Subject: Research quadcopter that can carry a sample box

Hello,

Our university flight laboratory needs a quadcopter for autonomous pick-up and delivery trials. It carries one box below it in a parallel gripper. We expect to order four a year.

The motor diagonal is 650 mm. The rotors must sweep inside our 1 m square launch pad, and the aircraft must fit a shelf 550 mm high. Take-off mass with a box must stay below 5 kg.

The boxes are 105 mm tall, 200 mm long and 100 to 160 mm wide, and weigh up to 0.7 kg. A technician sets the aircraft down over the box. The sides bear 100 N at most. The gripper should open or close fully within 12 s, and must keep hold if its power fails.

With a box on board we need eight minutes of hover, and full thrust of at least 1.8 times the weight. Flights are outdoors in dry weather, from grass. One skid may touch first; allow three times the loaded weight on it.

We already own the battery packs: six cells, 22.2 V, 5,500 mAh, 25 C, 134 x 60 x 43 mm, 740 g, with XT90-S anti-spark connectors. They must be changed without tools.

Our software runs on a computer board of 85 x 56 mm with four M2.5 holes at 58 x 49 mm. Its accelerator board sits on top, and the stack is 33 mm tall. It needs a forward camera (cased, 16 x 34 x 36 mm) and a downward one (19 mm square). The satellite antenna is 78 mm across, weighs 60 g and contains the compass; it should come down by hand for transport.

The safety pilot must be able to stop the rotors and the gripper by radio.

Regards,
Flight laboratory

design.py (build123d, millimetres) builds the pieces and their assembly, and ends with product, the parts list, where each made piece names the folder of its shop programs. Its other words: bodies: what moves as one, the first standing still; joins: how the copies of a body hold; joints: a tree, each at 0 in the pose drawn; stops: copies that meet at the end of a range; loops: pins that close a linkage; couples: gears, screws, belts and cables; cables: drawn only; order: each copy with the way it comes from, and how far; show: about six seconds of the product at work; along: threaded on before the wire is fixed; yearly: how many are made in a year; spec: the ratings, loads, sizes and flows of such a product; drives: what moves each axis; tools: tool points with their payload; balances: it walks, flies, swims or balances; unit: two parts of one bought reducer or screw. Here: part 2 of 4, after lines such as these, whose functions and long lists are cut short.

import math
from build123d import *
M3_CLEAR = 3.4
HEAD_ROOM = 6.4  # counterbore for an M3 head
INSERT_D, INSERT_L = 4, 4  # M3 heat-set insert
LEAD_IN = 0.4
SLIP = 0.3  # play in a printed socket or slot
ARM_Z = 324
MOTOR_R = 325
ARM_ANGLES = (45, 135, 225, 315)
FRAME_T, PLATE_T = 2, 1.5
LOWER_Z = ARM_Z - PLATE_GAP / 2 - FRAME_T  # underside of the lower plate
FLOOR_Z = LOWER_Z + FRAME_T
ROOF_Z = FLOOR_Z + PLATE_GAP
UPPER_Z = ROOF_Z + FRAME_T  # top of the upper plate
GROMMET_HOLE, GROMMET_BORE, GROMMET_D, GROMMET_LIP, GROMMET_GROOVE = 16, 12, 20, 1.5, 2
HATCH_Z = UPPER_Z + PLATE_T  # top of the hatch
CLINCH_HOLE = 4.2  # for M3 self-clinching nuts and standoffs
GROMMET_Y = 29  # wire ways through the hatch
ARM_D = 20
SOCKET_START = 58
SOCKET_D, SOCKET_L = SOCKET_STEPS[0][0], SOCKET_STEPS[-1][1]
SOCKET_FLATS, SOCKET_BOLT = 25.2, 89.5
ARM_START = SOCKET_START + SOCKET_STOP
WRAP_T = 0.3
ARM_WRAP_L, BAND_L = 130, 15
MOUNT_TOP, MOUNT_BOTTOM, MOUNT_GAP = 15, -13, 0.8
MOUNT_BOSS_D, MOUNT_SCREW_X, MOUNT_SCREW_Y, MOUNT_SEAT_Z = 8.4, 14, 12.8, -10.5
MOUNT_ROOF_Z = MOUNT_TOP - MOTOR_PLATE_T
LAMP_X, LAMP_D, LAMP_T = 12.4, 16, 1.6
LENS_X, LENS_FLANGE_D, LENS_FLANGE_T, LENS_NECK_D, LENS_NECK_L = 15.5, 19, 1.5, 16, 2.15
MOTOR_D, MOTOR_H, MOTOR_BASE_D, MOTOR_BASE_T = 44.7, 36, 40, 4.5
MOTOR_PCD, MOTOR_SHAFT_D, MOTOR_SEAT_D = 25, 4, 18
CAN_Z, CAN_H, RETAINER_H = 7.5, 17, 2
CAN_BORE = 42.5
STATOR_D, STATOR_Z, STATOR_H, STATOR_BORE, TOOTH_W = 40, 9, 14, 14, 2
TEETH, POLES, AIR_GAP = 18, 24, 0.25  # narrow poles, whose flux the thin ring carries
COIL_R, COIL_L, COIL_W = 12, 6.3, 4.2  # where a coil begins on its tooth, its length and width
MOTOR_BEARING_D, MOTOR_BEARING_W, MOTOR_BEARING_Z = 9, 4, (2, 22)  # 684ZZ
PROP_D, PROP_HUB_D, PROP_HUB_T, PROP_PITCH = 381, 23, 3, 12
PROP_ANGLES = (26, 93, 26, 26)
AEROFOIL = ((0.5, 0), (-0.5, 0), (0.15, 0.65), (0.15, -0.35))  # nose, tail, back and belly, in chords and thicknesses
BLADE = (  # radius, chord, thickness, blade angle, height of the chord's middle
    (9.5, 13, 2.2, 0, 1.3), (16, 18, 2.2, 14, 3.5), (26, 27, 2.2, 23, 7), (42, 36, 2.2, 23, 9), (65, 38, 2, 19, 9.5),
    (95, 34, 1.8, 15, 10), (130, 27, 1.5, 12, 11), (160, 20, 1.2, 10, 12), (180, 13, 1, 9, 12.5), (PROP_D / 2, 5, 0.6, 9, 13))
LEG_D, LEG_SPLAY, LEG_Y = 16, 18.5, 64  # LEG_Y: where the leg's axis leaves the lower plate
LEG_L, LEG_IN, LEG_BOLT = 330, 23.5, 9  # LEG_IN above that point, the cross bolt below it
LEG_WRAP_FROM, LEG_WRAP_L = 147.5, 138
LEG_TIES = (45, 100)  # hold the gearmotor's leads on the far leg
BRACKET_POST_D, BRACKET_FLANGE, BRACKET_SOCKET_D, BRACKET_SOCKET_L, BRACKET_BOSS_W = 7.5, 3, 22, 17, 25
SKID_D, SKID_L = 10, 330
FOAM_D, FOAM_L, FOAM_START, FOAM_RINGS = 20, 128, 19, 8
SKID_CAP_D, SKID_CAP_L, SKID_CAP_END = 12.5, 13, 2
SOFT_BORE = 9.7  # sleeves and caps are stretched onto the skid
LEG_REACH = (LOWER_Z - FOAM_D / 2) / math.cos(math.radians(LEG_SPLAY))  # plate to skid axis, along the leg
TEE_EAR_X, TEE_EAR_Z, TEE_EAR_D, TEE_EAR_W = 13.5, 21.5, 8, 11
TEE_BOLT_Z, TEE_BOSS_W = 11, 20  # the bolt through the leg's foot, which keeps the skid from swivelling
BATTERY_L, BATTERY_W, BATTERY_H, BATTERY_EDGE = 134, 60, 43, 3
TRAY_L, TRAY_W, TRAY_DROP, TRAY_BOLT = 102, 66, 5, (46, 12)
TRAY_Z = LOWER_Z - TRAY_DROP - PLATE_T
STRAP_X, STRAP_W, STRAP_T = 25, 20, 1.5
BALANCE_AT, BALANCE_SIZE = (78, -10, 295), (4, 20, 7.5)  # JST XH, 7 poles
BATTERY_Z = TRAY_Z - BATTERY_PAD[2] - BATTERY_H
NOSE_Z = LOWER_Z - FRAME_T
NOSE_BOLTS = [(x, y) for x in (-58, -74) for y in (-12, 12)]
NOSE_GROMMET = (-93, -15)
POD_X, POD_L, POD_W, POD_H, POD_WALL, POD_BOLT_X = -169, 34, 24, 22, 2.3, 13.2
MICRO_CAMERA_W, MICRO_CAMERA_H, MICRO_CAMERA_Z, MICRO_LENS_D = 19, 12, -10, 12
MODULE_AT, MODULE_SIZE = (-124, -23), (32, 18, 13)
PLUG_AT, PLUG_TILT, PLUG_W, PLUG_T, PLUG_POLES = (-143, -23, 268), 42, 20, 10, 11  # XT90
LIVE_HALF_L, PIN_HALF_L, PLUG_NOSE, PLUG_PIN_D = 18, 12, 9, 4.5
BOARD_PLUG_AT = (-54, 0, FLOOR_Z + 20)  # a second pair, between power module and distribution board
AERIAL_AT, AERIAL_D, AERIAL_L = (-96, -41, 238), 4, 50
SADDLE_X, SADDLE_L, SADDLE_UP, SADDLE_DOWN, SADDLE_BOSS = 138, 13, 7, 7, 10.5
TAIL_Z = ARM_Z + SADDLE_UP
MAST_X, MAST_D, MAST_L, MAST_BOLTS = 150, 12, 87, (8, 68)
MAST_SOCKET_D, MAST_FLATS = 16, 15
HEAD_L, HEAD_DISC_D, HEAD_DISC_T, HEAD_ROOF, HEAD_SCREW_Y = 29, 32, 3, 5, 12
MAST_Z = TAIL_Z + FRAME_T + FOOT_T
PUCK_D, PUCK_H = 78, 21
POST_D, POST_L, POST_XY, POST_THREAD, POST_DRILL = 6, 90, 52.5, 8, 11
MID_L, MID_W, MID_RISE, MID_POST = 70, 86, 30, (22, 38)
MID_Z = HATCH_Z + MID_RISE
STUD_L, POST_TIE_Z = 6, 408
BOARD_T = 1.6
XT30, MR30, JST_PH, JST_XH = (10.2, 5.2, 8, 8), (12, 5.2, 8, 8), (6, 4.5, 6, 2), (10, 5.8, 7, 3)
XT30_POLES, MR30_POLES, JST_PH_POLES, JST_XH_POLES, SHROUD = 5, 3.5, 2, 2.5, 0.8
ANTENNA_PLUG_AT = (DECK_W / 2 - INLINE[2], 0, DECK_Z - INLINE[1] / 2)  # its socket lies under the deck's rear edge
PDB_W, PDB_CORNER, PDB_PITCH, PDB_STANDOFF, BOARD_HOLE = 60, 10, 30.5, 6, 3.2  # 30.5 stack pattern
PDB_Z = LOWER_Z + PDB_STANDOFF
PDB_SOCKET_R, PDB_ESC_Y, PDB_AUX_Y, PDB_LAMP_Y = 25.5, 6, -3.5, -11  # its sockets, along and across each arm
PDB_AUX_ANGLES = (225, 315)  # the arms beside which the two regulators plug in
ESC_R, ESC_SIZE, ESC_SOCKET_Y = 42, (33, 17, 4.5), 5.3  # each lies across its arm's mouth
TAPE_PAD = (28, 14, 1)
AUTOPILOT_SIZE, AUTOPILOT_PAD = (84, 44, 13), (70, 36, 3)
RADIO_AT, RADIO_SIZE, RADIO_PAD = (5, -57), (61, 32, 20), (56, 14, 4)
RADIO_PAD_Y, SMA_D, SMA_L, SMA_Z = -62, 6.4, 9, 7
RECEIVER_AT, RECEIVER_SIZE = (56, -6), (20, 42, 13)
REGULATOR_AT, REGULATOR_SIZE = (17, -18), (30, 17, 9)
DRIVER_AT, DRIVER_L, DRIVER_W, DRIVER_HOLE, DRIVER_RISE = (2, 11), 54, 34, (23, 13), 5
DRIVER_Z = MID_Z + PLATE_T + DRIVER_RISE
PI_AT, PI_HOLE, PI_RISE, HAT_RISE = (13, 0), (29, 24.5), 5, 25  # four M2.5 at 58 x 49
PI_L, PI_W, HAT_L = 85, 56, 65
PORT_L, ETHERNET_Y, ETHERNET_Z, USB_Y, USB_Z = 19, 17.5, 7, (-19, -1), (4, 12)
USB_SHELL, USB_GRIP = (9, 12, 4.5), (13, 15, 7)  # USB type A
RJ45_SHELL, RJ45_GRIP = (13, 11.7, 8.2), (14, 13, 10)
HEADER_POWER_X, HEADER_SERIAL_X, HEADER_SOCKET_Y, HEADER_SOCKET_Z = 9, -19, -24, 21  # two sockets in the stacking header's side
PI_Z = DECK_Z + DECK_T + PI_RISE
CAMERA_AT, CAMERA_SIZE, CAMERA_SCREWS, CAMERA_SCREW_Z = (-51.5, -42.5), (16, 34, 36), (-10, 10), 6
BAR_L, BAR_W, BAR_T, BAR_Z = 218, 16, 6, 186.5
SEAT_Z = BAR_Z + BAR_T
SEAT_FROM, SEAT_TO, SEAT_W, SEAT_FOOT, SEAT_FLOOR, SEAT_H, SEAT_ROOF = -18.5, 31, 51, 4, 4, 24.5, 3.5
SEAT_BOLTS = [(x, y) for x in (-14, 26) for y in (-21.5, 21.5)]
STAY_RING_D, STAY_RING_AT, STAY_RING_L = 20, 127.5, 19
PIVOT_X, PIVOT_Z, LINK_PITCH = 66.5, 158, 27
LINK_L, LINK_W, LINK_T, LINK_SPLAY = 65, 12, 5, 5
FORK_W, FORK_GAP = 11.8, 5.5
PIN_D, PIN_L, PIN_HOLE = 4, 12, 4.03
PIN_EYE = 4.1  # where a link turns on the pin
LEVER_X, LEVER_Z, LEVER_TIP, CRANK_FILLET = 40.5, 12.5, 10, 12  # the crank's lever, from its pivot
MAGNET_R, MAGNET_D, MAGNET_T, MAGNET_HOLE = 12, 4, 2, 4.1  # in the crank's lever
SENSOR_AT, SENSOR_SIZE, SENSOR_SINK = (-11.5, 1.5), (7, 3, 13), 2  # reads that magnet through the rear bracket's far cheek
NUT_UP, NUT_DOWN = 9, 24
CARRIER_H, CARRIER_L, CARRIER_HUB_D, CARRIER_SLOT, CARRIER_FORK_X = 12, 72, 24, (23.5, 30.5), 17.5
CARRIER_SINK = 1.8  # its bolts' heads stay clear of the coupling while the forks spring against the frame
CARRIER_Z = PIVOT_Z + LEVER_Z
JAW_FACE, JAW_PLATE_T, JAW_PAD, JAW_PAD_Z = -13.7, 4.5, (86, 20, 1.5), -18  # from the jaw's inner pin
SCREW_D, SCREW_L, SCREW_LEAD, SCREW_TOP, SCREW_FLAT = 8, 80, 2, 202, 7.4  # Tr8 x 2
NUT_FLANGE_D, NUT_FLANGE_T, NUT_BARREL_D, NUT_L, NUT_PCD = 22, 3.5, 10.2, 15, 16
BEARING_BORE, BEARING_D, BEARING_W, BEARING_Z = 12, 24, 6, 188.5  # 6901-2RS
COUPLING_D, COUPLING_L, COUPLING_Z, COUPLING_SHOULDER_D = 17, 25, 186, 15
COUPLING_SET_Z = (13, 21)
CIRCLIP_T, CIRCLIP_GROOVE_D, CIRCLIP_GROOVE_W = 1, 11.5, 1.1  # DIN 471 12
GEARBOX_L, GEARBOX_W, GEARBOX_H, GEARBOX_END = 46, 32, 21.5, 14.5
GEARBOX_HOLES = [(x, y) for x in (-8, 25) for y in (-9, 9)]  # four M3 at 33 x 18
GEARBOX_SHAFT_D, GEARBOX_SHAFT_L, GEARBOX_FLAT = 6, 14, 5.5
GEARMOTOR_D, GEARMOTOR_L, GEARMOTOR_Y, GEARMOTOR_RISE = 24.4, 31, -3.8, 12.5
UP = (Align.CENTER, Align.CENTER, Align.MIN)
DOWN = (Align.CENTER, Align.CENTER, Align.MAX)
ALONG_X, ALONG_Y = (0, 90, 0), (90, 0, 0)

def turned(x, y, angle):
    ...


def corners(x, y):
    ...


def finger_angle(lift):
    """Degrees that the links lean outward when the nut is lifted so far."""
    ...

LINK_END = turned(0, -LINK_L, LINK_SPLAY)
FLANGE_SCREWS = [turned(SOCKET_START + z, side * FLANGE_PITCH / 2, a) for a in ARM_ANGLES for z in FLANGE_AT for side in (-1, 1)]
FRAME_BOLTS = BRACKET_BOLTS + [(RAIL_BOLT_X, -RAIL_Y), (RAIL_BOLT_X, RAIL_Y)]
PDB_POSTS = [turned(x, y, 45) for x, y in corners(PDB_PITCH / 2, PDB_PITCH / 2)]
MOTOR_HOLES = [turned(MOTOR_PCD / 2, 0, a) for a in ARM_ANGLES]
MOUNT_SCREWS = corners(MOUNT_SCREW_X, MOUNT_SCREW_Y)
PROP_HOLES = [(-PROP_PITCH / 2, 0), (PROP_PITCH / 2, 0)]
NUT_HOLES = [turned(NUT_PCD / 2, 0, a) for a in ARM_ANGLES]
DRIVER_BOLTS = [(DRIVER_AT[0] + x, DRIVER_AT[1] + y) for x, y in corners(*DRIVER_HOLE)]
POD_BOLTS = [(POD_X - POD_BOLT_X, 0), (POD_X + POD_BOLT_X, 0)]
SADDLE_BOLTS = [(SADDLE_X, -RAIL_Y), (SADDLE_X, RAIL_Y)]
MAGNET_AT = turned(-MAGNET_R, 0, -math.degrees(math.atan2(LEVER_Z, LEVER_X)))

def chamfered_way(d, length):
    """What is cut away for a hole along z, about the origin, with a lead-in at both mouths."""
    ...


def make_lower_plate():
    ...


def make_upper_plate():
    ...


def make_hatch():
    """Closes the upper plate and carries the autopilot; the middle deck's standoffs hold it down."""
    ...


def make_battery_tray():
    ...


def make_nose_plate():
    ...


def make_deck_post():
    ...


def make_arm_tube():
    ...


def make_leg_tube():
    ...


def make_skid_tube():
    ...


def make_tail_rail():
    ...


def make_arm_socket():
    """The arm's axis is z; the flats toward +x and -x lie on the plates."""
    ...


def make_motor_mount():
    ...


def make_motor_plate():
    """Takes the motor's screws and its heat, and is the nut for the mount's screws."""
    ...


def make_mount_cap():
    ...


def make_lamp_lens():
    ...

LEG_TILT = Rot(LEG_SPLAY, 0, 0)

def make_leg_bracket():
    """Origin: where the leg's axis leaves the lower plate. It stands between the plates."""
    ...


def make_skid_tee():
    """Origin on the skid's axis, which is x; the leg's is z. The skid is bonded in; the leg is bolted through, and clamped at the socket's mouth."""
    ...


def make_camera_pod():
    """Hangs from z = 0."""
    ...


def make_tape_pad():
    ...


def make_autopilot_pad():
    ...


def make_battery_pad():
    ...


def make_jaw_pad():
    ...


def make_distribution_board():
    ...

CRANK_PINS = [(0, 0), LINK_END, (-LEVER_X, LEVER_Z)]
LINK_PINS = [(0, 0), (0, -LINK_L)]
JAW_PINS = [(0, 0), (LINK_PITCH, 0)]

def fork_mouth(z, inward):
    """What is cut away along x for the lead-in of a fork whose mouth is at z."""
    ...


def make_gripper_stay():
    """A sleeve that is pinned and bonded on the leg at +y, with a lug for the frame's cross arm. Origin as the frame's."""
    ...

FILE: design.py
def make_nut_carrier():
    """Origin on the screw's axis, level with the pins."""
    fork = CARRIER_H - 1
    with BuildPart() as carrier:
        with BuildSketch(Plane.XZ):
            SlotOverall(CARRIER_L, fork)
            with Locations((-CARRIER_SLOT[1], 0), (CARRIER_SLOT[1], 0)):
                Rectangle(4, BAR_Z - CARRIER_Z - NUT_UP, align=(Align.CENTER, Align.MIN))  # meet the frame when the jaws are shut; the forks spring, so the nut can't wedge
            with Locations((-sum(CARRIER_SLOT) / 2, 0), (sum(CARRIER_SLOT) / 2, 0)):
                SlotCenterToCenter(CARRIER_SLOT[1] - CARRIER_SLOT[0], PIN_D + SLIP, mode=Mode.SUBTRACT)
        extrude(amount=FORK_W / 2, both=True)
        with Locations((-CARRIER_FORK_X - 15, 0), (CARRIER_FORK_X + 15, 0)):
            Box(30, FORK_GAP, 2 * CARRIER_H, mode=Mode.SUBTRACT)
        add(fork_mouth(-fork / 2, 1), mode=Mode.SUBTRACT)
        Cylinder(CARRIER_HUB_D / 2, CARRIER_H)
        add(chamfered_way(NUT_BARREL_D + SLIP, CARRIER_H), mode=Mode.SUBTRACT)
        with Locations((0, 0, CARRIER_H / 2)):
            Cylinder((NUT_PCD + HEAD_ROOM) / 2 - 0.1, CARRIER_SINK, align=DOWN, mode=Mode.SUBTRACT)
        with Locations(*NUT_HOLES):
            Hole(M3_CLEAR / 2)
    return carrier.part


def make_bell_crank():
    """The inner finger link with its lever, in the plane xz; origin at its pivot."""
    with BuildPart() as crank:
        with BuildSketch(Plane.XZ) as outline:
            with BuildSketch():
                Circle(LINK_W / 2)
                with Locations(CRANK_PINS[2]):
                    Circle(LEVER_TIP / 2)
                with BuildLine():
                    lever = math.degrees(math.atan2(LEVER_Z, -LEVER_X))
                    length = math.hypot(LEVER_X, LEVER_Z)
                    Polyline(*[turned(x, y, lever) for x, y in ((0, -LINK_W / 2), (length - 9, -7), (length, -LEVER_TIP / 2), (length, LEVER_TIP / 2), (0, LINK_W / 2))], close=True)
                make_face()
            SlotCenterPoint((LINK_END[0] / 2, LINK_END[1] / 2), LINK_END, LINK_W)
            fillet(outline.vertices().sort_by_distance((-LINK_W / 2, -LINK_W / 2, 0))[0], CRANK_FILLET)
        extrude(amount=LINK_T / 2, both=True)
        with Locations(*[(x, 0, z) for x, z in CRANK_PINS]):
            add(chamfered_way(PIN_EYE, LINK_T), rotation=ALONG_Y, mode=Mode.SUBTRACT)
        with Locations((MAGNET_AT[0], LINK_T / 2, MAGNET_AT[1])):
            Cylinder(MAGNET_HOLE / 2, MAGNET_T, rotation=ALONG_Y, align=UP, mode=Mode.SUBTRACT)
    return crank.part


def make_outer_link():
    with BuildPart() as link:
        with BuildSketch(Plane.XZ):
            SlotCenterPoint((0, -LINK_L / 2), (0, 0), LINK_W)
        extrude(amount=LINK_T / 2, both=True)
        with Locations(*[(x, 0, z) for x, z in LINK_PINS]):
            add(chamfered_way(PIN_EYE, LINK_T), rotation=ALONG_Y, mode=Mode.SUBTRACT)
    return link.part


def make_jaw():
    """Origin at its inner pin. The web between its forks is the outer link's last stop, just beyond where the sensor ends the opening."""
    width, height, _ = JAW_PAD
    shut, wide = finger_angle(NUT_UP), finger_angle(-NUT_DOWN)
    top, foot, edge = JAW_PAD_Z + height / 2, JAW_PAD_Z - height / 2, LINK_PITCH + LINK_W / 2
    stem = (Align.CENTER, Align.MIN)
    with BuildPart() as jaw:
        with BuildSketch(Plane.XZ) as side:
            Polygon((JAW_FACE, foot), (JAW_FACE + 7, foot), (edge, -8), (edge, 5.5), (-3, 5.5), (JAW_FACE, top), align=None)
            fillet([v for v in side.vertices() if v.Y > top - 1 and v.X > JAW_FACE + 1], 4)
            with BuildSketch(mode=Mode.SUBTRACT) as window:
                Polygon((-2, -20), (24, -6), (6, -6), align=None)
                fillet(window.vertices(), 1)
        extrude(amount=FORK_W / 2, both=True)
        with Locations((JAW_FACE + JAW_PLATE_T / 2, 0, JAW_PAD_Z)):
            Box(JAW_PLATE_T, width, height)
        with BuildSketch(Plane.XZ):
            with Locations(*JAW_PINS):
                Circle(LINK_W / 2 + 0.5)
                Rectangle(LINK_W + 1, 20, rotation=shut - 2, align=stem)
            Rectangle(LINK_W + 1, 20, rotation=wide + 2, align=stem)
            with Locations(JAW_PINS[1]):
                Rectangle(LINK_W, 20, rotation=wide, align=stem)
        extrude(amount=FORK_GAP / 2, both=True, mode=Mode.SUBTRACT)
        add(fork_mouth(5.5, -1), mode=Mode.SUBTRACT)
        with Locations(*[(x, 0, z) for x, z in JAW_PINS]):
            add(chamfered_way(PIN_HOLE, FORK_W), rotation=ALONG_Y, mode=Mode.SUBTRACT)
    return jaw.part


COUPLING_SEAT = BEARING_Z + BEARING_W - COUPLING_Z  # length of the spigot
COUPLING_SPIGOT_D = 11.99
COUPLING_GROOVE_Z = BEARING_Z - COUPLING_Z  # the groove's side toward the bearing
COUPLING_DEPTH = SCREW_TOP - COUPLING_Z


def make_coupling():
    """Joins the gearmotor's shaft to the lead screw, and is the screw's journal."""
    spigot, body, c = COUPLING_SPIGOT_D / 2, COUPLING_D / 2, LEAD_IN
    with BuildPart() as coupling:
        with BuildSketch(Plane.XZ):
            Polygon((SCREW_D / 2 + c, 0), (spigot - c, 0), (spigot, c), (spigot, COUPLING_SEAT), (COUPLING_SHOULDER_D / 2, COUPLING_SEAT),
                    (body, COUPLING_SEAT + body - COUPLING_SHOULDER_D / 2), (body, COUPLING_L - c), (body - c, COUPLING_L),
                    (GEARBOX_SHAFT_D / 2 + c, COUPLING_L), (GEARBOX_SHAFT_D / 2, COUPLING_L - c), (GEARBOX_SHAFT_D / 2, COUPLING_DEPTH),
                    (SCREW_D / 2, COUPLING_DEPTH), (SCREW_D / 2, c), align=None)
            with Locations((CIRCLIP_GROOVE_D / 2, COUPLING_GROOVE_Z)):
                Rectangle(1, CIRCLIP_GROOVE_W, align=(Align.MIN, Align.MAX), mode=Mode.SUBTRACT)
        revolve(axis=Axis.Z)
        with Locations(*[(0, 0, z) for z in COUPLING_SET_Z]):
            Cylinder(2, COUPLING_D, rotation=ALONG_X, align=UP, mode=Mode.SUBTRACT)  # M4 set screws
    return coupling.part


# ================================================================ bought: fastenings
def make_cap_screw(length, d=3, head=5.5, key=2.5):
    with BuildPart() as screw:
        Cylinder(head / 2, d, align=UP)
        chamfer(screw.edges().group_by(Axis.Z)[-1], d / 12)
        Cylinder(d / 2, length, align=DOWN)
        with BuildSketch(Plane.XY.offset(d)):
            RegularPolygon(key / 2, 6, major_radius=False)
        extrude(amount=-0.55 * d, mode=Mode.SUBTRACT)
    return screw.part


def make_button_screw(length, d=3, head=5.7, height=1.65, key=2):
    with BuildPart() as screw:
        with BuildSketch(Plane.XZ):
            Polygon((0, -length), (d / 2, -length), (d / 2, 0), (head / 2, 0), (head / 2, 0.25), (0.4 * head, 0.65 * height), (0.22 * head, height), (0, height), align=None)
        revolve(axis=Axis.Z)
        with BuildSketch(Plane.XY.offset(height)):
            RegularPolygon(key / 2, 6, major_radius=False)
        extrude(amount=-0.6 * height, mode=Mode.SUBTRACT)
    return screw.part


def make_locknut():
    with BuildPart() as nut:
        with BuildSketch():
            RegularPolygon(2.75, 6, major_radius=False)
        extrude(amount=2.4)
        with Locations((0, 0, 2.4)):
            Cone(2.6, 2.2, 1.6, align=UP)
        Hole(1.5)
    return nut.part


def make_sleeve(d, bore, length, align=UP):
    with BuildPart() as sleeve:
        Cylinder(d / 2, length, align=align)
        Hole(bore / 2)
    return sleeve.part


def make_standoff(length, d=3, flats=5.5, depth=7.5, stud=0):
    with BuildPart() as standoff:
        with BuildSketch():
            RegularPolygon(flats / 2, 6, major_radius=False)
        extrude(amount=length)
        with Locations((0, 0, length)):
            Cylinder(d / 2, depth, align=DOWN, mode=Mode.SUBTRACT)
        if stud:
            Cylinder(d / 2, stud, align=DOWN)
        else:
            Cylinder(d / 2, depth, align=UP, mode=Mode.SUBTRACT)
    return standoff.part


def make_clinch_nut():
    """Its shank lies in the plate, below z = 0."""
    with BuildPart() as nut:
        Cylinder(3.15, 1.5, align=UP)
        Cylinder(CLINCH_HOLE / 2, 0.9, align=DOWN)
        Hole(1.5)
    return nut.part


def make_flanged_screw(length):
    with BuildPart() as screw:
        with Locations((0, 0, 0.6)):
            add(make_button_screw(length + 0.6, head=5.2, height=1.05))
        Cylinder(3.45, 0.6, align=UP)
    return screw.part


def make_countersunk_screw(length):
    with BuildPart() as screw:
        Cylinder(1.5, length, align=DOWN)
        Cone(1.5, 3.36, 1.86, align=DOWN)
        with BuildSketch():
            RegularPolygon(1, 6, major_radius=False)
        extrude(amount=-1.3, mode=Mode.SUBTRACT)
    return screw.part


def make_rod(d, length):
    """A dowel pin or a disc magnet."""
    with BuildPart() as rod:
        Cylinder(d / 2, length, align=UP)
        chamfer(rod.edges().filter_by(GeomType.CIRCLE), 0.2)
    return rod.part


def make_cable_tie(d, room):
    """Round a tube on the z axis, with room for leads toward +x; its tail is cut off."""
    with BuildPart() as tie:
        with BuildSketch():
            with Locations((room / 2, 0)):
                SlotCenterToCenter(room, d + 2)
                SlotCenterToCenter(room, d, mode=Mode.SUBTRACT)
        extrude(amount=1.25, both=True)
        with Locations((room / 2, d / 2 + 2.2)):
            Box(4.5, 3.8, 4.6)
    return tie.part


def make_set_screw():
    with BuildPart() as screw:
        Cylinder(2, 5, align=DOWN)
        chamfer(screw.edges().group_by(Axis.Z)[0], 0.45)
        with BuildSketch():
            RegularPolygon(1, 6, major_radius=False)
        extrude(amount=-2, mode=Mode.SUBTRACT)
    return screw.part


def make_mast_bolt():
    with BuildPart() as bolt:
        with BuildSketch():
            RegularPolygon(3.5, 6, major_radius=False)
        extrude(amount=2.8)
        Cylinder(2, 25, align=DOWN)
    return bolt.part


def make_knurled_nut():
    with BuildPart() as nut:
        with BuildSketch(Plane.XY.offset(5.2)):
            Circle(8)
            with PolarLocations(8.3, 16):
                Circle(0.8, mode=Mode.SUBTRACT)
        extrude(amount=4)
        Cylinder(4, 5.2, align=UP)
        Hole(2)
    return nut.part


def make_pivot_screw():
    """The shoulder stands on z = 0."""
    with BuildPart() as screw:
        with BuildSketch(Plane.XZ):
            Polygon((0, -5), (1.5, -5), (1.5, 0), (PIN_D / 2, 0), (PIN_D / 2, PIN_L), (3.5, PIN_L), (3.5, PIN_L + 2.2), (3.2, PIN_L + 2.5), (0, PIN_L + 2.5), align=None)
        revolve(axis=Axis.Z)
        with BuildSketch(Plane.XY.offset(PIN_L + 2.5)):
            RegularPolygon(1, 6, major_radius=False)
        extrude(amount=-1.5, mode=Mode.SUBTRACT)
    return screw.part


def make_circlip():
    inner = CIRCLIP_GROOVE_D / 2
    with BuildPart() as ring:
        with BuildSketch():
            with Locations((0, 0.36)):
                Circle(inner + 1.44)
            with Locations((0, -0.6 * inner)):
                Rectangle(10, inner + 3.3, align=(Align.CENTER, Align.MAX))
            Circle(inner + 3.3, mode=Mode.INTERSECT)
            Circle(inner, mode=Mode.SUBTRACT)
            Rectangle(3.3, 3 * inner, align=(Align.CENTER, Align.MAX), mode=Mode.SUBTRACT)
            with Locations((-3.35, -6.6), (3.35, -6.6)):
                Circle(0.85, mode=Mode.SUBTRACT)
        extrude(amount=CIRCLIP_T)
    return ring.part


def make_grommet():
    """Its groove begins at z = 0."""
    with BuildPart() as grommet:
        with Locations((0, 0, -GROMMET_LIP), (0, 0, GROMMET_GROOVE)):
            Cylinder(GROMMET_D / 2, GROMMET_LIP, align=UP)
        Cylinder(GROMMET_HOLE / 2, GROMMET_GROOVE, align=UP)
        Hole(GROMMET_BORE / 2)
    return grommet.part


# ================================================================ bought: rotor motor and propeller
def make_motor_base():
    with BuildPart() as base:
        with BuildSketch():
            Circle(MOTOR_BASE_D / 2)
            with PolarLocations(14, 4):
                SlotOverall(11, 6.5, rotation=90, mode=Mode.SUBTRACT)  # cooling air
        extrude(amount=MOTOR_BASE_T)
        chamfer(base.edges().group_by(Axis.Z)[0].sort_by(SortBy.LENGTH)[-1], 1.2)
        Cylinder(STATOR_BORE / 2 + 1, STATOR_Z, align=UP)
        Cylinder(STATOR_BORE / 2, MOTOR_BEARING_Z[1] + MOTOR_BEARING_W, align=UP)
        Hole(3.6)
        Cylinder(MOTOR_BEARING_D / 2, MOTOR_BEARING_Z[0] + MOTOR_BEARING_W, align=UP, mode=Mode.SUBTRACT)
        with Locations((0, 0, MOTOR_BEARING_Z[1])):
            Cylinder(MOTOR_BEARING_D / 2, MOTOR_BEARING_W, align=UP, mode=Mode.SUBTRACT)
        with Locations(*MOTOR_HOLES):
            Hole(1.5)
    return base.part


def make_motor_stator():
    with BuildPart() as stator:
        with BuildSketch(Plane.XY.offset(STATOR_Z)):
            Circle(STATOR_D / 2)
            Circle(STATOR_D / 2 - 1.2, mode=Mode.SUBTRACT)
            with PolarLocations(STATOR_D / 2, TEETH, 180 / TEETH):
                Rectangle(4, 1.8, mode=Mode.SUBTRACT)
            with PolarLocations(14.3, TEETH):
                Rectangle(10, TOOTH_W)
            Circle(10)
            Circle(STATOR_BORE / 2, mode=Mode.SUBTRACT)
        extrude(amount=STATOR_H)
    return stator.part


def make_motor_windings():
    with BuildPart() as windings:
        with BuildSketch(*[Rot(0, 0, 360 * k / TEETH) * Plane.YZ.offset(COIL_R).location for k in range(TEETH)]):
            with Locations((0, STATOR_Z + STATOR_H / 2)):
                RectangleRounded(COIL_W, STATOR_H + 5, 2)
                Rectangle(TOOTH_W, STATOR_H, mode=Mode.SUBTRACT)
        extrude(amount=COIL_L)
        with Locations((0, 0, STATOR_Z - 2.6)):
            add(make_sleeve(2 * COIL_R + 3.4, 2 * COIL_R + 0.4, 1.2))  # the links from coil to coil
    return windings.part


def make_motor_magnets():
    with BuildPart() as magnets:
        with BuildSketch(Plane.XY.offset(STATOR_Z)):
            Circle(CAN_BORE / 2)
            Circle(STATOR_D / 2 + AIR_GAP, mode=Mode.SUBTRACT)
            with PolarLocations(STATOR_D / 2 + 1, POLES):
                Rectangle(4, 1.6, mode=Mode.SUBTRACT)
        extrude(amount=STATOR_H)
    return magnets.part


def make_motor_bell():
    rim, seat = CAN_Z + CAN_H, MOTOR_SEAT_D / 2
    with BuildPart() as bell:
        with BuildSketch(Plane.XZ):
            Polygon((MOTOR_D / 2, rim), (MOTOR_D / 2, rim + 2), (21, rim + 4.5), (10.5, MOTOR_H - 1.2), (seat, MOTOR_H - 1.2), (seat, MOTOR_H),
                    (MOTOR_SHAFT_D / 2, MOTOR_H), (MOTOR_SHAFT_D / 2, rim + 1.5), (2.8, rim + 1.5), (3.5, MOTOR_H - 5.5), (seat, MOTOR_H - 5.5),
                    (seat, MOTOR_H - 3.5), (20.3, rim + 2.4), (20.3, rim), align=None)
        revolve(axis=Axis.Z)
        with BuildSketch(Plane.XY.offset(rim)):
            Circle(20.6)
            Circle(10.2, mode=Mode.SUBTRACT)
            with PolarLocations(15, 6):
                Rectangle(14, 4, mode=Mode.SUBTRACT)  # six spokes
        extrude(amount=MOTOR_H, mode=Mode.SUBTRACT)
        with Locations(*[(x, y, MOTOR_H) for x, y in PROP_HOLES]):
            Cylinder(1.5, 5.5, align=DOWN, mode=Mode.SUBTRACT)
    return bell.part


def make_motor_shaft():
    with BuildPart() as shaft:
        with Locations((0, 0, 0.6)):
            Cylinder(MOTOR_SHAFT_D / 2, MOTOR_H + PROP_HUB_T - 0.6, align=UP)
        chamfer(shaft.edges().filter_by(GeomType.CIRCLE), 0.3)
        with Locations((0, 0, MOTOR_BEARING_Z[0])):
            Cylinder(3.2, 0.6, align=DOWN)  # its circlip
    return shaft.part


def make_motor_bearing():
    with BuildPart() as bearing:
        Cylinder(MOTOR_BEARING_D / 2, MOTOR_BEARING_W, align=UP)
        Hole(MOTOR_SHAFT_D / 2 + 0.02)
        with BuildSketch(Plane.XY, Plane.XY.offset(MOTOR_BEARING_W)):
            Circle(3.9)
            Circle(2.7, mode=Mode.SUBTRACT)  # the shields lie sunk
        extrude(amount=0.3, both=True, mode=Mode.SUBTRACT)
    return bearing.part


def make_propeller(hand):
    """hand 1 turns anticlockwise, seen from above."""
    with BuildPart() as propeller:
        for radius, chord, thickness, angle, height in BLADE:
            nose, tail, back, belly = (Vector(0, height) + Vector(turned(hand * x * chord, y * thickness, hand * angle)) for x, y in AEROFOIL)
            with BuildSketch(Plane.YZ.offset(radius)):
                with BuildLine():
                    Spline(nose, back, tail)
                    Spline(tail, belly, nose)
                make_face()
        blade = loft()
        add(blade.rotate(Axis.Z, 180))
        Cylinder(PROP_HUB_D / 2, PROP_HUB_T, align=UP)
        Hole(MOTOR_SHAFT_D / 2 + 0.03)
        with Locations(*PROP_HOLES):
            Hole(1.6)
    return propeller.part


# ================================================================ bought: gripper drive
def make_gearbox():
    """Its mounting face is z = 0, the shaft points down."""
    middle = (GEARBOX_L / 2 - GEARBOX_END, 0)
    with BuildPart() as gearbox:
        with BuildSketch():
            with Locations(middle):
                RectangleRounded(GEARBOX_L, GEARBOX_W, 2)
        extrude(amount=GEARBOX_H)
        with BuildSketch(Plane.XY.offset(GEARBOX_H - 1.6)):
            with Locations(middle):
                RectangleRounded(GEARBOX_L, GEARBOX_W, 2)
                RectangleRounded(GEARBOX_L - 0.8, GEARBOX_W - 0.8, 1.6, mode=Mode.SUBTRACT)
        extrude(amount=0.4, mode=Mode.SUBTRACT)  # the joint under the cover
        Cylinder(5, 0.8, align=DOWN)
        Hole(GEARBOX_SHAFT_D / 2 + 0.05)
        with Locations(*GEARBOX_HOLES):
            Cylinder(1.5, 5, align=UP, mode=Mode.SUBTRACT)
    return gearbox.part


def make_gearmotor_can():
    back = GEARBOX_L - GEARBOX_END + GEARMOTOR_L
    with BuildPart() as can:
        with Locations((back, GEARMOTOR_Y, GEARMOTOR_RISE)):
            Cylinder(GEARMOTOR_D / 2, GEARMOTOR_L, rotation=ALONG_X, align=DOWN)
        fillet(can.faces().sort_by(Axis.X)[-1].edges(), 1.2)
        with Locations((back, GEARMOTOR_Y, GEARMOTOR_RISE)):
            Cylinder(3.2, 2, rotation=ALONG_X, align=UP)
            with Locations((2, 0, -8), (2, 0, 8)):
                Box(4, 2.8, 0.5)  # solder tags
    return can.part


def make_gearmotor_shaft():
    with BuildPart() as shaft:
        with Locations((0, 0, -GEARBOX_SHAFT_L)):
            Cylinder(GEARBOX_SHAFT_D / 2 - 0.01, GEARBOX_SHAFT_L + GEARBOX_H, align=UP)
        chamfer(shaft.edges().filter_by(GeomType.CIRCLE), LEAD_IN)
        with Locations((GEARBOX_FLAT, 0, -GEARBOX_SHAFT_L)):
            Box(GEARBOX_SHAFT_D, GEARBOX_SHAFT_D, 11, align=UP, mode=Mode.SUBTRACT)
    return shaft.part


def make_lead_screw():
    """Hangs from z = 0."""
    with BuildPart() as screw:
        Cylinder(SCREW_D / 2 - 0.015, COUPLING_DEPTH + 1, align=DOWN)  # the plain end
        with Locations((0, 0, -SCREW_L)):
            Cylinder(SCREW_D / 2, SCREW_L - COUPLING_DEPTH - 1, align=UP)
        rims = screw.edges().filter_by(GeomType.CIRCLE).sort_by(Axis.Z)
        chamfer([rims[0], rims[-1]], LEAD_IN)
        with Locations((SCREW_FLAT, 0, -3.2)):
            Box(SCREW_D, SCREW_D, 4.4, mode=Mode.SUBTRACT)  # a sunk flat, so that the set screw holds it endwise too
    return screw.part


def make_position_sensor():
    with BuildPart() as sensor:
        Box(*SENSOR_SIZE)
        chamfer(sensor.edges().filter_by(Axis.Y), LEAD_IN)
    return sensor.part


def make_flange_nut():
    """The flange's upper face is z = 0."""
    with BuildPart() as nut:
        Cylinder(NUT_FLANGE_D / 2, NUT_FLANGE_T, align=DOWN)
        with Locations((0, 0, -NUT_FLANGE_T - 1.5)):
            Cylinder(NUT_BARREL_D / 2, NUT_L, align=UP)
        Hole(SCREW_D / 2)
        with Locations(*NUT_HOLES):
            Hole(M3_CLEAR / 2)
    return nut.part


# ================================================================ bought: landing gear, battery, electronics
def make_foam_sleeve():
    pitch = FOAM_L / FOAM_RINGS
    with BuildPart() as sleeve:
        Cylinder(FOAM_D / 2, FOAM_L, align=UP)
        chamfer(sleeve.edges().filter_by(GeomType.CIRCLE), 1)
        with Locations(*[(0, 0, pitch * k) for k in range(1, FOAM_RINGS)]):
            Torus(FOAM_D / 2 - 0.3, 1.9, mode=Mode.SUBTRACT)
        Hole(SOFT_BORE / 2)
    return sleeve.part


def make_skid_cap():
    """The tube's end lies on z = 0."""
    with BuildPart() as cap:
        with Locations((0, 0, SKID_CAP_END)):
            Cylinder(SKID_CAP_D / 2, SKID_CAP_L, align=DOWN)
        fillet(cap.edges().group_by(Axis.Z)[-1], 2)
        Cylinder(SOFT_BORE / 2, SKID_CAP_L, align=DOWN, mode=Mode.SUBTRACT)
    return cap.part


def make_battery():
    with BuildPart() as battery:
        Box(BATTERY_L, BATTERY_W, BATTERY_H, align=UP)
        fillet(battery.edges().filter_by(Axis.X), BATTERY_EDGE)
        fillet(battery.faces().filter_by(Axis.X).edges(), 2)
    return battery.part


def make_battery_strap():
    height = TRAY_Z + PLATE_T - BATTERY_Z
    with BuildPart() as strap:
        with BuildSketch(Plane.YZ):
            with Locations((0, height / 2)):
                RectangleRounded(BATTERY_W + 2 * STRAP_T, height + 2 * STRAP_T, BATTERY_EDGE)
                Rectangle(BATTERY_W, height, mode=Mode.SUBTRACT)
            with Locations((-8, -1.5 * STRAP_T)):
                Rectangle(36, STRAP_T)  # the lapped end
        extrude(amount=STRAP_W / 2, both=True)
    return strap.part


def keyed(length, width):
    """A connector's section: two cut corners let it go together one way only."""
    with BuildSketch(mode=Mode.PRIVATE) as section:
        Rectangle(length, width)
        chamfer(section.vertices().group_by(Axis.X)[0], width / 4)
    return section.sketch


def make_live_half():
    """The female XT90, for the side that is live: its contacts lie sunk in its nose. The halves meet at z = 0."""
    with BuildPart() as half:
        extrude(keyed(PLUG_W, PLUG_T), amount=LIVE_HALF_L)
        extrude(keyed(PLUG_W - 2 * SHROUD - 0.1, PLUG_T - 2 * SHROUD - 0.1), amount=-PLUG_NOSE)
        with Locations((-PLUG_POLES / 2, 0), (PLUG_POLES / 2, 0)):
            Cylinder(PLUG_PIN_D / 2, PLUG_NOSE, align=DOWN, mode=Mode.SUBTRACT)
    return half.part


def make_pin_half():
    """The male XT90: its pins stand inside the shroud that takes the other half's nose."""
    with BuildPart() as half:
        extrude(keyed(PLUG_W, PLUG_T), amount=-PIN_HALF_L)
        extrude(keyed(PLUG_W - 2 * SHROUD, PLUG_T - 2 * SHROUD), amount=-PLUG_NOSE, mode=Mode.SUBTRACT)
        with Locations((-PLUG_POLES / 2, 0, -PLUG_NOSE), (PLUG_POLES / 2, 0, -PLUG_NOSE)):
            Cylinder(PLUG_PIN_D / 2, PLUG_NOSE - 1.5, align=UP)
    return half.part


def make_lead_socket(kind):
    """Stands on z = 0, mouth up. Its contacts are left out."""
    length, width, height, _ = kind
    with BuildPart() as socket:
        extrude(keyed(length, width), amount=height)
        with BuildSketch(Plane.XY.offset(height)):
            add(keyed(length - 2 * SHROUD, width - 2 * SHROUD))
        extrude(amount=-height / 2, mode=Mode.SUBTRACT)
    return socket.part


def make_lead_plug(kind):
    """Has its socket's origin."""
    length, width, height, grip = kind
    with BuildPart() as plug:
        with BuildSketch(Plane.XY.offset(height)):
            add(keyed(length, width))
        extrude(amount=grip)
        with BuildSketch(Plane.XY.offset(height)):
            add(keyed(length - 2 * SHROUD - 0.1, width - 2 * SHROUD - 0.1))
        extrude(amount=-height / 2)
    return plug.part


def make_aerial():
    """Hangs from z = 0."""
    with BuildPart() as aerial:
        Cylinder(AERIAL_D / 2, AERIAL_L, align=DOWN)
        fillet(aerial.edges().filter_by(GeomType.CIRCLE), 1)
    return aerial.part


def make_aerial_plug():
    """SMA. The socket's end is z = 0."""
    with BuildPart() as plug:
        with BuildSketch(Plane.XY.offset(2)):
            RegularPolygon(4, 6, major_radius=False)
        extrude(amount=-7)
        Cylinder(2, 5, align=UP)
        Cylinder(SMA_D / 2, 5, align=DOWN, mode=Mode.SUBTRACT)
    return plug.part


def make_balance_plug():
    thickness, _, height = BALANCE_SIZE
    with BuildPart() as plug:
        Box(*BALANCE_SIZE, align=UP)
        with Locations((thickness / 2, -7.5), (thickness / 2, 7.5)):
            Box(1.4, 1, height, align=UP)  # keys
        with Locations((0, 0, height)):
            with GridLocations(0, 2.5, 1, 7):
                Box(1, 1, 4, align=DOWN, mode=Mode.SUBTRACT)
    return plug.part


def make_cased_unit(size, edge, sockets=()):
    """A case that stands on z = 0; sockets are (x, y, z, length, width, height) of the plug openings."""
    with BuildPart() as unit:
        with BuildSketch():
            RectangleRounded(size[0], size[1], edge)
        extrude(amount=size[2])
        chamfer(unit.edges().group_by(Axis.Z)[-1], edge / 3)
        for x, y, z, *opening in sockets:
            with Locations((x, y, z)):
                Box(*opening, mode=Mode.SUBTRACT)
    return unit.part


def make_autopilot():
    height = AUTOPILOT_SIZE[2]
    case = make_cased_unit(AUTOPILOT_SIZE, 3, [(x, y, height, 4, 8, 6) for x in (-38.5, -30, 30, 38.5) for y in (-15, -5, 5, 15)])
    with BuildPart() as autopilot:
        add(case)
        with BuildSketch(Plane.XY.offset(height)):
            RectangleRounded(39, 32, 3)  # the sensor module
        extrude(amount=8)
    return autopilot.part

def make_speed_controller():
    length, width, height = ESC_SIZE
    with BuildPart() as controller:
        Box(length, width, height, align=UP)
        fillet(controller.edges().filter_by(Axis.X), 0.5)
        with Locations((0, -5.5, height)):
            with GridLocations(4.5, 0, 6, 1):
                Box(4, 4.4, 1.5, align=UP)  # six switches
        with Locations((0, ESC_SOCKET_Y, height)):
            add(make_lead_socket(MR30))  # on its phase pads
    return controller.part


def make_regulator():
    length, width, height = REGULATOR_SIZE
    with BuildPart() as regulator:
        Box(length, width, 3, align=UP)
        with Locations((2, 0, 3)):
            Box(11, 11, height - 4, align=UP)  # choke
        with Locations((-9, -4, 3), (-9, 4, 3)):
            Cylinder(3.2, height - 3, align=UP)
    return regulator.part


def make_radio():
    length, width, height = RADIO_SIZE
    case = make_cased_unit(RADIO_SIZE, 2, [(length / 2, 0, 5, 6, 18, 6), (21, -width / 2, 6, 11, 4, 3), (21, -width / 2, 14, 9, 4, 3.5)])
    with BuildPart() as radio:
        add(case)
        with Locations((-length / 2, 0, SMA_Z)):
            Cylinder(SMA_D / 2, SMA_L, rotation=ALONG_X, align=DOWN)  # SMA socket
    return radio.part


def make_antenna_puck():
    r = PUCK_D / 2
    with BuildPart() as puck:
        with BuildSketch(Plane.XZ) as section:
            Polygon((0, 0), (r - 14, 0), (r, 5.5), (r, 13), (r - 10, PUCK_H), (0, PUCK_H), align=None)
            fillet([v for v in section.vertices() if v.X > 1], 3)
            with Locations((r, 8)):
                Rectangle(1, 0.5, mode=Mode.SUBTRACT)  # the joint of its shells
        revolve(axis=Axis.Z)
        with Locations((-20, 0, PUCK_H)):
            Cylinder(3.5, 0.6, align=UP)  # arming switch
        with Locations(Pos(r - 7, 0, 2.75) * Rot(0, -21.5, 0)):
            Box(3, 16, 0.8, mode=Mode.SUBTRACT)  # the status lamp's window
        with Locations((0, -HEAD_SCREW_Y), (0, HEAD_SCREW_Y)):
            Cylinder(1.5, 6, align=UP, mode=Mode.SUBTRACT)
    return puck.part


def make_computer_board():
    """Origin in the middle of its four holes."""
    with BuildPart() as board:
        with BuildSketch():
            with Locations(((HAT_L - PI_L) / 2, 0)):
                RectangleRounded(PI_L, PI_W, 3)
        extrude(amount=BOARD_T)
        with Locations(*corners(*PI_HOLE)):
            Hole(1.35)
    return board.part


def make_computer_ports():
    with BuildPart() as ports:
        with Locations((HAT_L / 2 - PI_L + PORT_L / 2, 0, BOARD_T)):
            Box(PORT_L, 40, 0.5, align=UP)
            with Locations(*[(0, y) for y in USB_Y]):
                Box(PORT_L, 14.5, 16, align=UP)
            with Locations((0, ETHERNET_Y)):
                Box(PORT_L, 16, 13.5, align=UP)
        with Locations((HAT_L / 2 - PI_L, 0, BOARD_T)):
            with Locations(*[(0, y, z) for y in USB_Y for z in USB_Z]):
                Box(2 * USB_SHELL[0], USB_SHELL[1] - 0.04, USB_SHELL[2] - 0.04, mode=Mode.SUBTRACT)  # its springs grip the plug
            with Locations((0, ETHERNET_Y, ETHERNET_Z)):
                Box(2 * RJ45_SHELL[0], RJ45_SHELL[1] + 0.2, RJ45_SHELL[2] + 0.2, mode=Mode.SUBTRACT)
    return ports.part


def make_data_plug(shell, grip):
    """USB or RJ45. The socket's face is x = 0."""
    with BuildPart() as plug:
        Box(*grip, align=(Align.MAX, Align.CENTER, Align.CENTER))
        fillet(plug.edges().filter_by(Axis.X), 2)
        Box(*shell, align=(Align.MIN, Align.CENTER, Align.CENTER))
    return plug.part


def make_computer_heat_sink():
    with BuildPart() as sink:
        with Locations((3, 0, BOARD_T)):
            Box(30, 30, 3, align=UP)
            with GridLocations(0, 4.8, 1, 7):
                Box(30, 1.2, 12, align=UP)
    return sink.part


HEADER_SOCKETS = [Pos(x, HEADER_SOCKET_Y, HEADER_SOCKET_Z) * Rot(*ALONG_Y) for x in (HEADER_POWER_X, HEADER_SERIAL_X)]


def make_stacking_header():
    """It brings the 5 V pins and the serial port out to two keyed sockets."""
    with BuildPart() as header:
        with Locations((0, -PI_HOLE[1], BOARD_T)):
            Box(51, 5, HAT_RISE, align=UP)
        for place, kind in zip(HEADER_SOCKETS, (XT30, JST_XH)):
            with Locations(place):
                add(make_lead_socket(kind))
    return header.part


def make_hat_board():
    with BuildPart() as board:
        with BuildSketch():
            RectangleRounded(HAT_L, PI_W, 3)
        extrude(amount=BOARD_T)
        with Locations(*corners(*PI_HOLE)):
            Hole(1.35)
    return board.part


def make_hat_cooler():
    with BuildPart() as cooler:
        with Locations((0, -4, BOARD_T)):
            Box(50, 44, 2, align=UP)
            with GridLocations(0, 6, 1, 8):
                Box(50, 2, 4.5, align=UP)
    return cooler.part


def make_front_camera():
    length, width, height = CAMERA_SIZE
    case = make_cased_unit(CAMERA_SIZE, 1.5, [(0, width / 2, 28, 9, 8, 3.4)])
    with BuildPart() as camera:
        add(case)
        with BuildSketch(Plane.XY.offset(height / 2)):
            Rectangle(length + 2, width + 2)
            RectangleRounded(length - 0.6, width - 0.6, 1.2, mode=Mode.SUBTRACT)
        extrude(amount=-0.5, mode=Mode.SUBTRACT)  # the joint of its case
        with Locations((-length / 2, 0, 25)):
            Cylinder(6, 1.5, rotation=ALONG_X, align=DOWN)
            Cylinder(4, 4, rotation=ALONG_X, mode=Mode.SUBTRACT)  # lens
        with Locations(*[(-length / 2, y, CAMERA_SCREW_Z) for y in CAMERA_SCREWS]):
            Cylinder(1.5, 6, rotation=ALONG_X, align=UP, mode=Mode.SUBTRACT)
    return camera.part


def make_down_camera():
    """Origin between its two M2 side holes."""
    with BuildPart() as camera:
        with BuildSketch():
            RectangleRounded(MICRO_CAMERA_W, MICRO_CAMERA_W, 2)
        extrude(amount=MICRO_CAMERA_H / 2, both=True)
        Cylinder(MICRO_LENS_D / 2, 13, align=DOWN)
        with Locations((0, -MICRO_CAMERA_W / 2), (0, MICRO_CAMERA_W / 2)):
            Cylinder(1, 8, rotation=ALONG_Y, mode=Mode.SUBTRACT)
    return camera.part


def make_lamp():
    with BuildPart() as lamp:
        Cylinder(LAMP_D / 2, LAMP_T, align=UP)
        Cylinder(2.8, LAMP_T + 1.2, align=UP)
    return lamp.part


# ================================================================ places
def facing(x, y, z, way):
    """At that point, with z along way."""
    return Location(Plane((x, y, z), z_dir=way))


def standing(points, z):
    return [Pos(x, y, z) for x, y in points]


def hanging(points, z):
    return [Pos(x, y, z) * Rot(180, 0, 0) for x, y in points]


def across(place, width, way=(1, 0, 0)):
    """The places of a cross bolt's head and of its nut, which lies toward way."""
    half = Vector(way) * width / 2
    return place * facing(*(-half), -Vector(way)), place * facing(*half, way)


ARMS = [Rot(0, 0, a) * Pos(0, 0, ARM_Z) for a in ARM_ANGLES]
TIPS = [arm * Pos(MOTOR_R, 0, 0) for arm in ARMS]
MOTORS = [tip * Pos(0, 0, MOUNT_TOP) for tip in TIPS]
ROTORS = [Pos(motor.position) * Rot(0, 0, a) for motor, a in zip(MOTORS, PROP_ANGLES)]
PROPS = [rotor * Pos(0, 0, MOTOR_H) for rotor in ROTORS]
OUTWARD = Rot(*ALONG_X)
SIDES = [Rot(0, 0, 180), Rot(0, 0, 0)]  # -y, then +y
LEGS = [side * Pos(0, LEG_Y, LOWER_Z) * LEG_TILT for side in SIDES]
SKIDS = [leg * Pos(0, 0, -LEG_REACH) for leg in LEGS]
SKID_HALVES = [skid * Rot(0, way, 0) for skid in SKIDS for way in (90, -90)]
FINGERS = [Rot(0, 0, a) * Pos(PIVOT_X, 0, PIVOT_Z) for a in (0, 180)]  # +x, then -x
JAWS = [finger * Pos(LINK_END[0], 0, LINK_END[1]) for finger in FINGERS]
PIVOTS = [(side * (PIVOT_X + x), PIVOT_Z + z) for side in (1, -1)
          for x, z in (CRANK_PINS[2], (0, 0), (LINK_PITCH, 0), LINK_END, (LINK_END[0] + LINK_PITCH, LINK_END[1]))]
PLUG = Pos(PLUG_AT) * Rot(0, 90 + PLUG_TILT, 0) * Rot(0, 0, 180)
BOARD_PLUG = Pos(BOARD_PLUG_AT) * Rot(0, -90, 0) * Rot(0, 0, 90)
POD = Pos(POD_X, 0, NOSE_Z)
ESCS = [Rot(0, 0, a) * Pos(ESC_R, 0, FLOOR_Z) * Rot(0, 0, 90) for a in ARM_ANGLES]
BOARD_TOP = PDB_Z + BOARD_T
ESC_SOCKETS, AUX_SOCKETS, LAMP_SOCKETS = ([Rot(0, 0, a) * Pos(PDB_SOCKET_R, y, BOARD_TOP) * Rot(0, 0, 90) for a in angles]
                                          for y, angles in ((PDB_ESC_Y, ARM_ANGLES), (PDB_AUX_Y, PDB_AUX_ANGLES), (PDB_LAMP_Y, ARM_ANGLES)))
REGULATORS = [Pos(side * REGULATOR_AT[0], REGULATOR_AT[1], MID_Z + PLATE_T) for side in (-1, 1)]
MODULE = Pos(*MODULE_AT, NOSE_Z) * Rot(180, 0, 0)
RECEIVER = Pos(*RECEIVER_AT, UPPER_Z)
ON_TAPE = Pos(0, 0, TAPE_PAD[2])
MOTOR_SOCKETS = [esc * ON_TAPE * Pos(0, ESC_SOCKET_Y, ESC_SIZE[2]) for esc in ESCS]
RADIO = Pos(*RADIO_AT, UPPER_Z + RADIO_PAD[2])
SMA = RADIO * facing(-RADIO_SIZE[0] / 2 - SMA_L, 0, SMA_Z, (-1, 0, 0))
COMPUTER_AT = Pos(*PI_AT, PI_Z)
POWER_SOCKET, SERIAL_SOCKET = (COMPUTER_AT * socket for socket in HEADER_SOCKETS)
SENSOR = FINGERS[0] * Pos(SENSOR_AT[0], FORK_W / 2 - SENSOR_SINK + SENSOR_SIZE[1] / 2, SENSOR_AT[1])
POST_TIE = Pos(POST_XY, POST_XY, POST_TIE_Z) * Rot(0, 0, -90)
ANTENNA_PLUG = Pos(*ANTENNA_PLUG_AT) * OUTWARD * Rot(0, 0, 90)
USB_SOCKETS = [COMPUTER_AT * Pos(HAT_L / 2 - PI_L, USB_Y[1], BOARD_T + z) for z in USB_Z]
NETWORK_SOCKET = COMPUTER_AT * Pos(HAT_L / 2 - PI_L, ETHERNET_Y, BOARD_T + ETHERNET_Z)
GROMMETS = [(0, -GROMMET_Y, UPPER_Z, PLATE_T), (0, GROMMET_Y, UPPER_Z, PLATE_T), (*NOSE_GROMMET, NOSE_Z, FRAME_T)]  # with the plate's underside and thickness
NUT_Z = CARRIER_Z - CARRIER_H / 2

# Each bolt with a locknut: its head's place, its nut's place. Screws that end in metal go in with medium threadlocker.
BOLTED = {
    "Frame": [*zip(standing(FRAME_BOLTS, UPPER_Z), hanging(FRAME_BOLTS, LOWER_Z))],
    "Socket": [across(arm * Pos(SOCKET_START + SOCKET_BOLT, 0, 0), SOCKET_FLATS, (0, 0, -1)) for arm in ARMS],
    "Leg": [across(leg * Pos(0, 0, -LEG_BOLT), BRACKET_BOSS_W) for leg in LEGS],
    "Tee": [across(skid * Pos(x, 0, TEE_EAR_Z), TEE_EAR_W, (0, -1, 0)) for skid in SKIDS for x in (-TEE_EAR_X, TEE_EAR_X)],
    "Skid": [across(skid * Pos(0, 0, TEE_BOLT_Z), TEE_BOSS_W, (0, -1, 0)) for skid in SKIDS],
    "Tray": [*zip(hanging(corners(*TRAY_BOLT), TRAY_Z), standing(corners(*TRAY_BOLT), FLOOR_Z))],
    "Nose": [*zip(hanging(NOSE_BOLTS, NOSE_Z), standing(NOSE_BOLTS, FLOOR_Z))],
    "Saddle": [*zip(standing(SADDLE_BOLTS, TAIL_Z + FRAME_T), hanging(SADDLE_BOLTS, ARM_Z - SADDLE_BOSS))],
    "Mast": [across(Pos(MAST_X, 0, MAST_Z + z), MAST_FLATS) for z in MAST_BOLTS],
    "Driver": [*zip(hanging(DRIVER_BOLTS, MID_Z), standing(DRIVER_BOLTS, DRIVER_Z + BOARD_T))],  # heads below, which leaves the autopilot room to float on its foam
    "Seat": [*zip(hanging(SEAT_BOLTS, BAR_Z), standing(SEAT_BOLTS, SEAT_Z + SEAT_FOOT))],
    "Carrier": [(Pos(x, y, NUT_Z + CARRIER_H - CARRIER_SINK), Pos(x, y, NUT_Z - NUT_FLANGE_T) * Rot(0, 0, a + 30) * Rot(180, 0, 0)) for (x, y), a in zip(NUT_HOLES, ARM_ANGLES)],
    "Pivot": [(facing(x, PIN_L / 2, z, (0, -1, 0)), facing(x, PIN_L / 2, z, (0, 1, 0))) for x, z in PIVOTS],
}


def heads(name):
    return [head for head, _ in BOLTED[name]]


NUTS = [(name, nut) for name, pairs in BOLTED.items() for _, nut in pairs]

if __name__ == "__main__":
    button = {length: make_button_screw(length) for length in (6, 8, 10, 14, 16, 20, 25, 30)}
    cap = {length: make_cap_screw(length) for length in (8, 40)}
    locknut, insert, pivot_screw, set_screw = make_locknut(), make_sleeve(INSERT_D, 3, INSERT_L, DOWN), make_pivot_screw(), make_set_screw()
    socket, arm_tube, mount, mount_cap, lens, lamp = make_arm_socket(), make_arm_tube(), make_motor_mount(), make_mount_cap(), make_lamp_lens(), make_lamp()
    motor_plate, mount_screw, bracket_screw, stay_pin = make_motor_plate(), make_flanged_screw(25), make_countersunk_screw(10), make_rod(3, STAY_RING_D)
    arm_wrap, band, leg_wrap = (make_sleeve(d + 2 * WRAP_T, d, length) for d, length in ((ARM_D, ARM_WRAP_L), (ARM_D, BAND_L), (LEG_D, LEG_WRAP_L)))
    base, stator, windings, motor_bearing = make_motor_base(), make_motor_stator(), make_motor_windings(), make_motor_bearing()
    bell, shaft, magnets = make_motor_bell(), make_motor_shaft(), make_motor_magnets()
    can, retainer = make_sleeve(MOTOR_D, CAN_BORE, CAN_H), make_sleeve(MOTOR_D, STATOR_D + 1, RETAINER_H, DOWN)
    clockwise, anticlockwise = make_propeller(-1), make_propeller(1)
    bracket, leg_tube, skid_tube, tee, foam, skid_cap = make_leg_bracket(), make_leg_tube(), make_skid_tube(), make_skid_tee(), make_foam_sleeve(), make_skid_cap()
    post, rail, grommet, tape, strap = make_deck_post(), make_tail_rail(), make_grommet(), make_tape_pad(), make_battery_strap()
    controller, regulator, usb_plug = make_speed_controller(), make_regulator(), make_data_plug(USB_SHELL, USB_GRIP)
    tray_spacer, driver_spacer = make_sleeve(6, 3.2, TRAY_DROP), make_sleeve(6, 3.2, DRIVER_RISE)
    board_standoff, deck_standoff, hat_standoff = make_sleeve(CLINCH_HOLE, 3, PDB_STANDOFF), make_standoff(MID_RISE, depth=8, stud=STUD_L), make_standoff(HAT_RISE, 2.5, 5, 8)
    computer_screw, hat_screw = (make_button_screw(length, 2.5, 4.7, 1.4, 1.5) for length in (16, 6))
    camera_screw, clinch_nut, leg_tie = make_cap_screw(6, 2, 3.8, 1.5), make_clinch_nut(), make_cable_tie(LEG_D, 2)
    live_half, pin_half, supply_socket, small_socket = make_live_half(), make_pin_half(), make_lead_socket(XT30), make_lead_socket(JST_PH)
    supply_plug, motor_plug, small_plug = (make_lead_plug(kind) for kind in (XT30, MR30, JST_PH))
    stay, crank, link, jaw, jaw_pad = make_gripper_stay(), make_bell_crank(), make_outer_link(), make_jaw(), make_jaw_pad()
    wrap_start = SOCKET_START + SOCKET_L
    assembly = Compound(children=[
        Pos(0, 0, LOWER_Z) * make_lower_plate(),  # Lower plate-1
        Pos(0, 0, ROOF_Z) * make_upper_plate(),  # Upper plate-1
        *[p * clinch_nut for p in hanging(corners(*MID_POST), ROOF_Z)],  # Clinch nut
        Pos(0, 0, UPPER_Z) * make_hatch(),  # Hatch-1
        *[arm * Pos(SOCKET_START, 0, 0) * OUTWARD * socket for arm in ARMS],  # Arm socket
        *[p * cap[8] for p in hanging(FLANGE_SCREWS, LOWER_Z) + standing(FLANGE_SCREWS, UPPER_Z)],  # Flange screw
        *[arm * Pos(ARM_START, 0, 0) * OUTWARD * arm_tube for arm in ARMS],  # Arm tube
        *[arm * Pos(wrap_start, 0, 0) * OUTWARD * arm_wrap for arm in ARMS],  # Arm wrap
        *[arm * Pos(wrap_start + ARM_WRAP_L + 0.5, 0, 0) * OUTWARD * band for arm in ARMS],  # Reflective tape
        *[tip * mount for tip in TIPS],  # Motor mount
        *[tip * mount_cap for tip in TIPS],  # Mount cap
        *[tip * Pos(LAMP_X, 0, 0) * OUTWARD * lamp for tip in TIPS],  # Lamp
        *[tip * Pos(LENS_X, 0, 0) * OUTWARD * lens for tip in TIPS],  # Lamp lens
        *[tip * Pos(0, 0, MOUNT_ROOF_Z) * motor_plate for tip in TIPS],  # Motor plate
        *[tip * p * mount_screw for tip in TIPS for p in hanging(MOUNT_SCREWS, MOUNT_SEAT_Z)],  # Mount screw
        *[tip * p * button[8] for tip in TIPS for p in hanging(MOTOR_HOLES, MOUNT_ROOF_Z)],  # Motor screw
        *[p * base for p in MOTORS],  # Motor base
        *[p * stator for p in MOTORS],  # Motor stator
        *[p * windings for p in MOTORS],  # Motor windings
        *[p * Pos(0, 0, z) * motor_bearing for p in MOTORS for z in MOTOR_BEARING_Z],  # Motor bearing
        *[p * bell for p in ROTORS],  # Motor bell
        *[p * shaft for p in ROTORS],  # Motor shaft
        *[p * Pos(0, 0, CAN_Z) * can for p in ROTORS],  # Motor flux ring
        *[p * Pos(0, 0, CAN_Z) * retainer for p in ROTORS],  # Motor magnet retainer
        *[p * magnets for p in ROTORS],  # Motor magnets
        *[p * clockwise for p in PROPS[0::2]],  # Propeller CW
        *[p * anticlockwise for p in PROPS[1::2]],  # Propeller CCW
        *[prop * p * cap[8] for prop in PROPS for p in standing(PROP_HOLES, PROP_HUB_T)],  # Propeller screw
        *[side * Pos(0, LEG_Y, LOWER_Z) * bracket for side in SIDES],  # Leg bracket
        *[leg * Pos(0, 0, LEG_IN - LEG_L) * leg_tube for leg in LEGS],  # Leg tube
        *[leg * Pos(0, 0, -LEG_WRAP_FROM - LEG_WRAP_L) * leg_wrap for leg in LEGS],  # Leg wrap
        *[LEGS[1] * Pos(0, 0, -below) * leg_tie for below in LEG_TIES],  # Leg cable tie
        *[skid * tee for skid in SKIDS],  # Skid tee
        *[skid * OUTWARD * Pos(0, 0, -SKID_L / 2) * skid_tube for skid in SKIDS],  # Skid tube
        *[half * Pos(0, 0, FOAM_START) * foam for half in SKID_HALVES],  # Foam sleeve
        *[half * Pos(0, 0, SKID_L / 2) * skid_cap for half in SKID_HALVES],  # Skid cap
        Pos(0, 0, TRAY_Z) * make_battery_tray(),  # Battery tray-1
        *[p * tray_spacer for p in standing(corners(*TRAY_BOLT), TRAY_Z + PLATE_T)],  # Tray spacer
        Pos(0, 0, BATTERY_Z + BATTERY_H) * make_battery_pad(),  # Battery pad-1
        Pos(0, 0, BATTERY_Z) * make_battery(),  # Battery-1
        *[Pos(x, 0, BATTERY_Z) * strap for x in (-STRAP_X, STRAP_X)],  # Battery strap
        PLUG * live_half,  # Battery socket-1
        PLUG * pin_half,  # Battery plug-1
        BOARD_PLUG * live_half,  # Module socket-1
        BOARD_PLUG * pin_half,  # Board plug-1
        Pos(BALANCE_AT) * make_balance_plug(),  # Balance plug-1
        Pos(0, 0, NOSE_Z) * make_nose_plate(),  # Nose plate-1
        MODULE * ON_TAPE * make_cased_unit(MODULE_SIZE, 3),  # Power module-1
        POD * make_camera_pod(),  # Camera pod-1
        POD * Pos(0, 0, MICRO_CAMERA_Z) * make_down_camera(),  # Down camera-1
        *[POD * facing(0, side * POD_W / 2, MICRO_CAMERA_Z, (0, side, 0)) * camera_screw for side in (-1, 1)],  # Down camera screw
        *[p * button[6] for p in standing(POD_BOLTS, LOWER_Z)],  # Pod screw
        *[Pos(x, y, z + (t - GROMMET_GROOVE) / 2) * grommet for x, y, z, t in GROMMETS],  # Grommet
        *[p * tape for p in (*ESCS, *REGULATORS, MODULE, RECEIVER * Rot(0, 0, 90))],  # Tape pad
        *[p * ON_TAPE * controller for p in ESCS],  # Speed controller
        Pos(0, 0, PDB_Z) * Rot(0, 0, 45) * make_distribution_board(),  # Distribution board-1
        *[p * supply_socket for p in ESC_SOCKETS],  # Supply socket
        *[p * small_socket for p in LAMP_SOCKETS + AUX_SOCKETS],  # Small socket
        *[p * supply_plug for p in (*ESC_SOCKETS, POWER_SOCKET)],  # Supply plug
        *[p * small_plug for p in LAMP_SOCKETS + AUX_SOCKETS],  # Small plug
        *[p * motor_plug for p in MOTOR_SOCKETS],  # Motor plug
        *[p * board_standoff for p in standing(PDB_POSTS, LOWER_Z)],  # Board standoff
        *[p * button[6] for p in standing(PDB_POSTS, BOARD_TOP)],  # Board screw
        Pos(0, 0, HATCH_Z) * make_autopilot_pad(),  # Autopilot pad-1
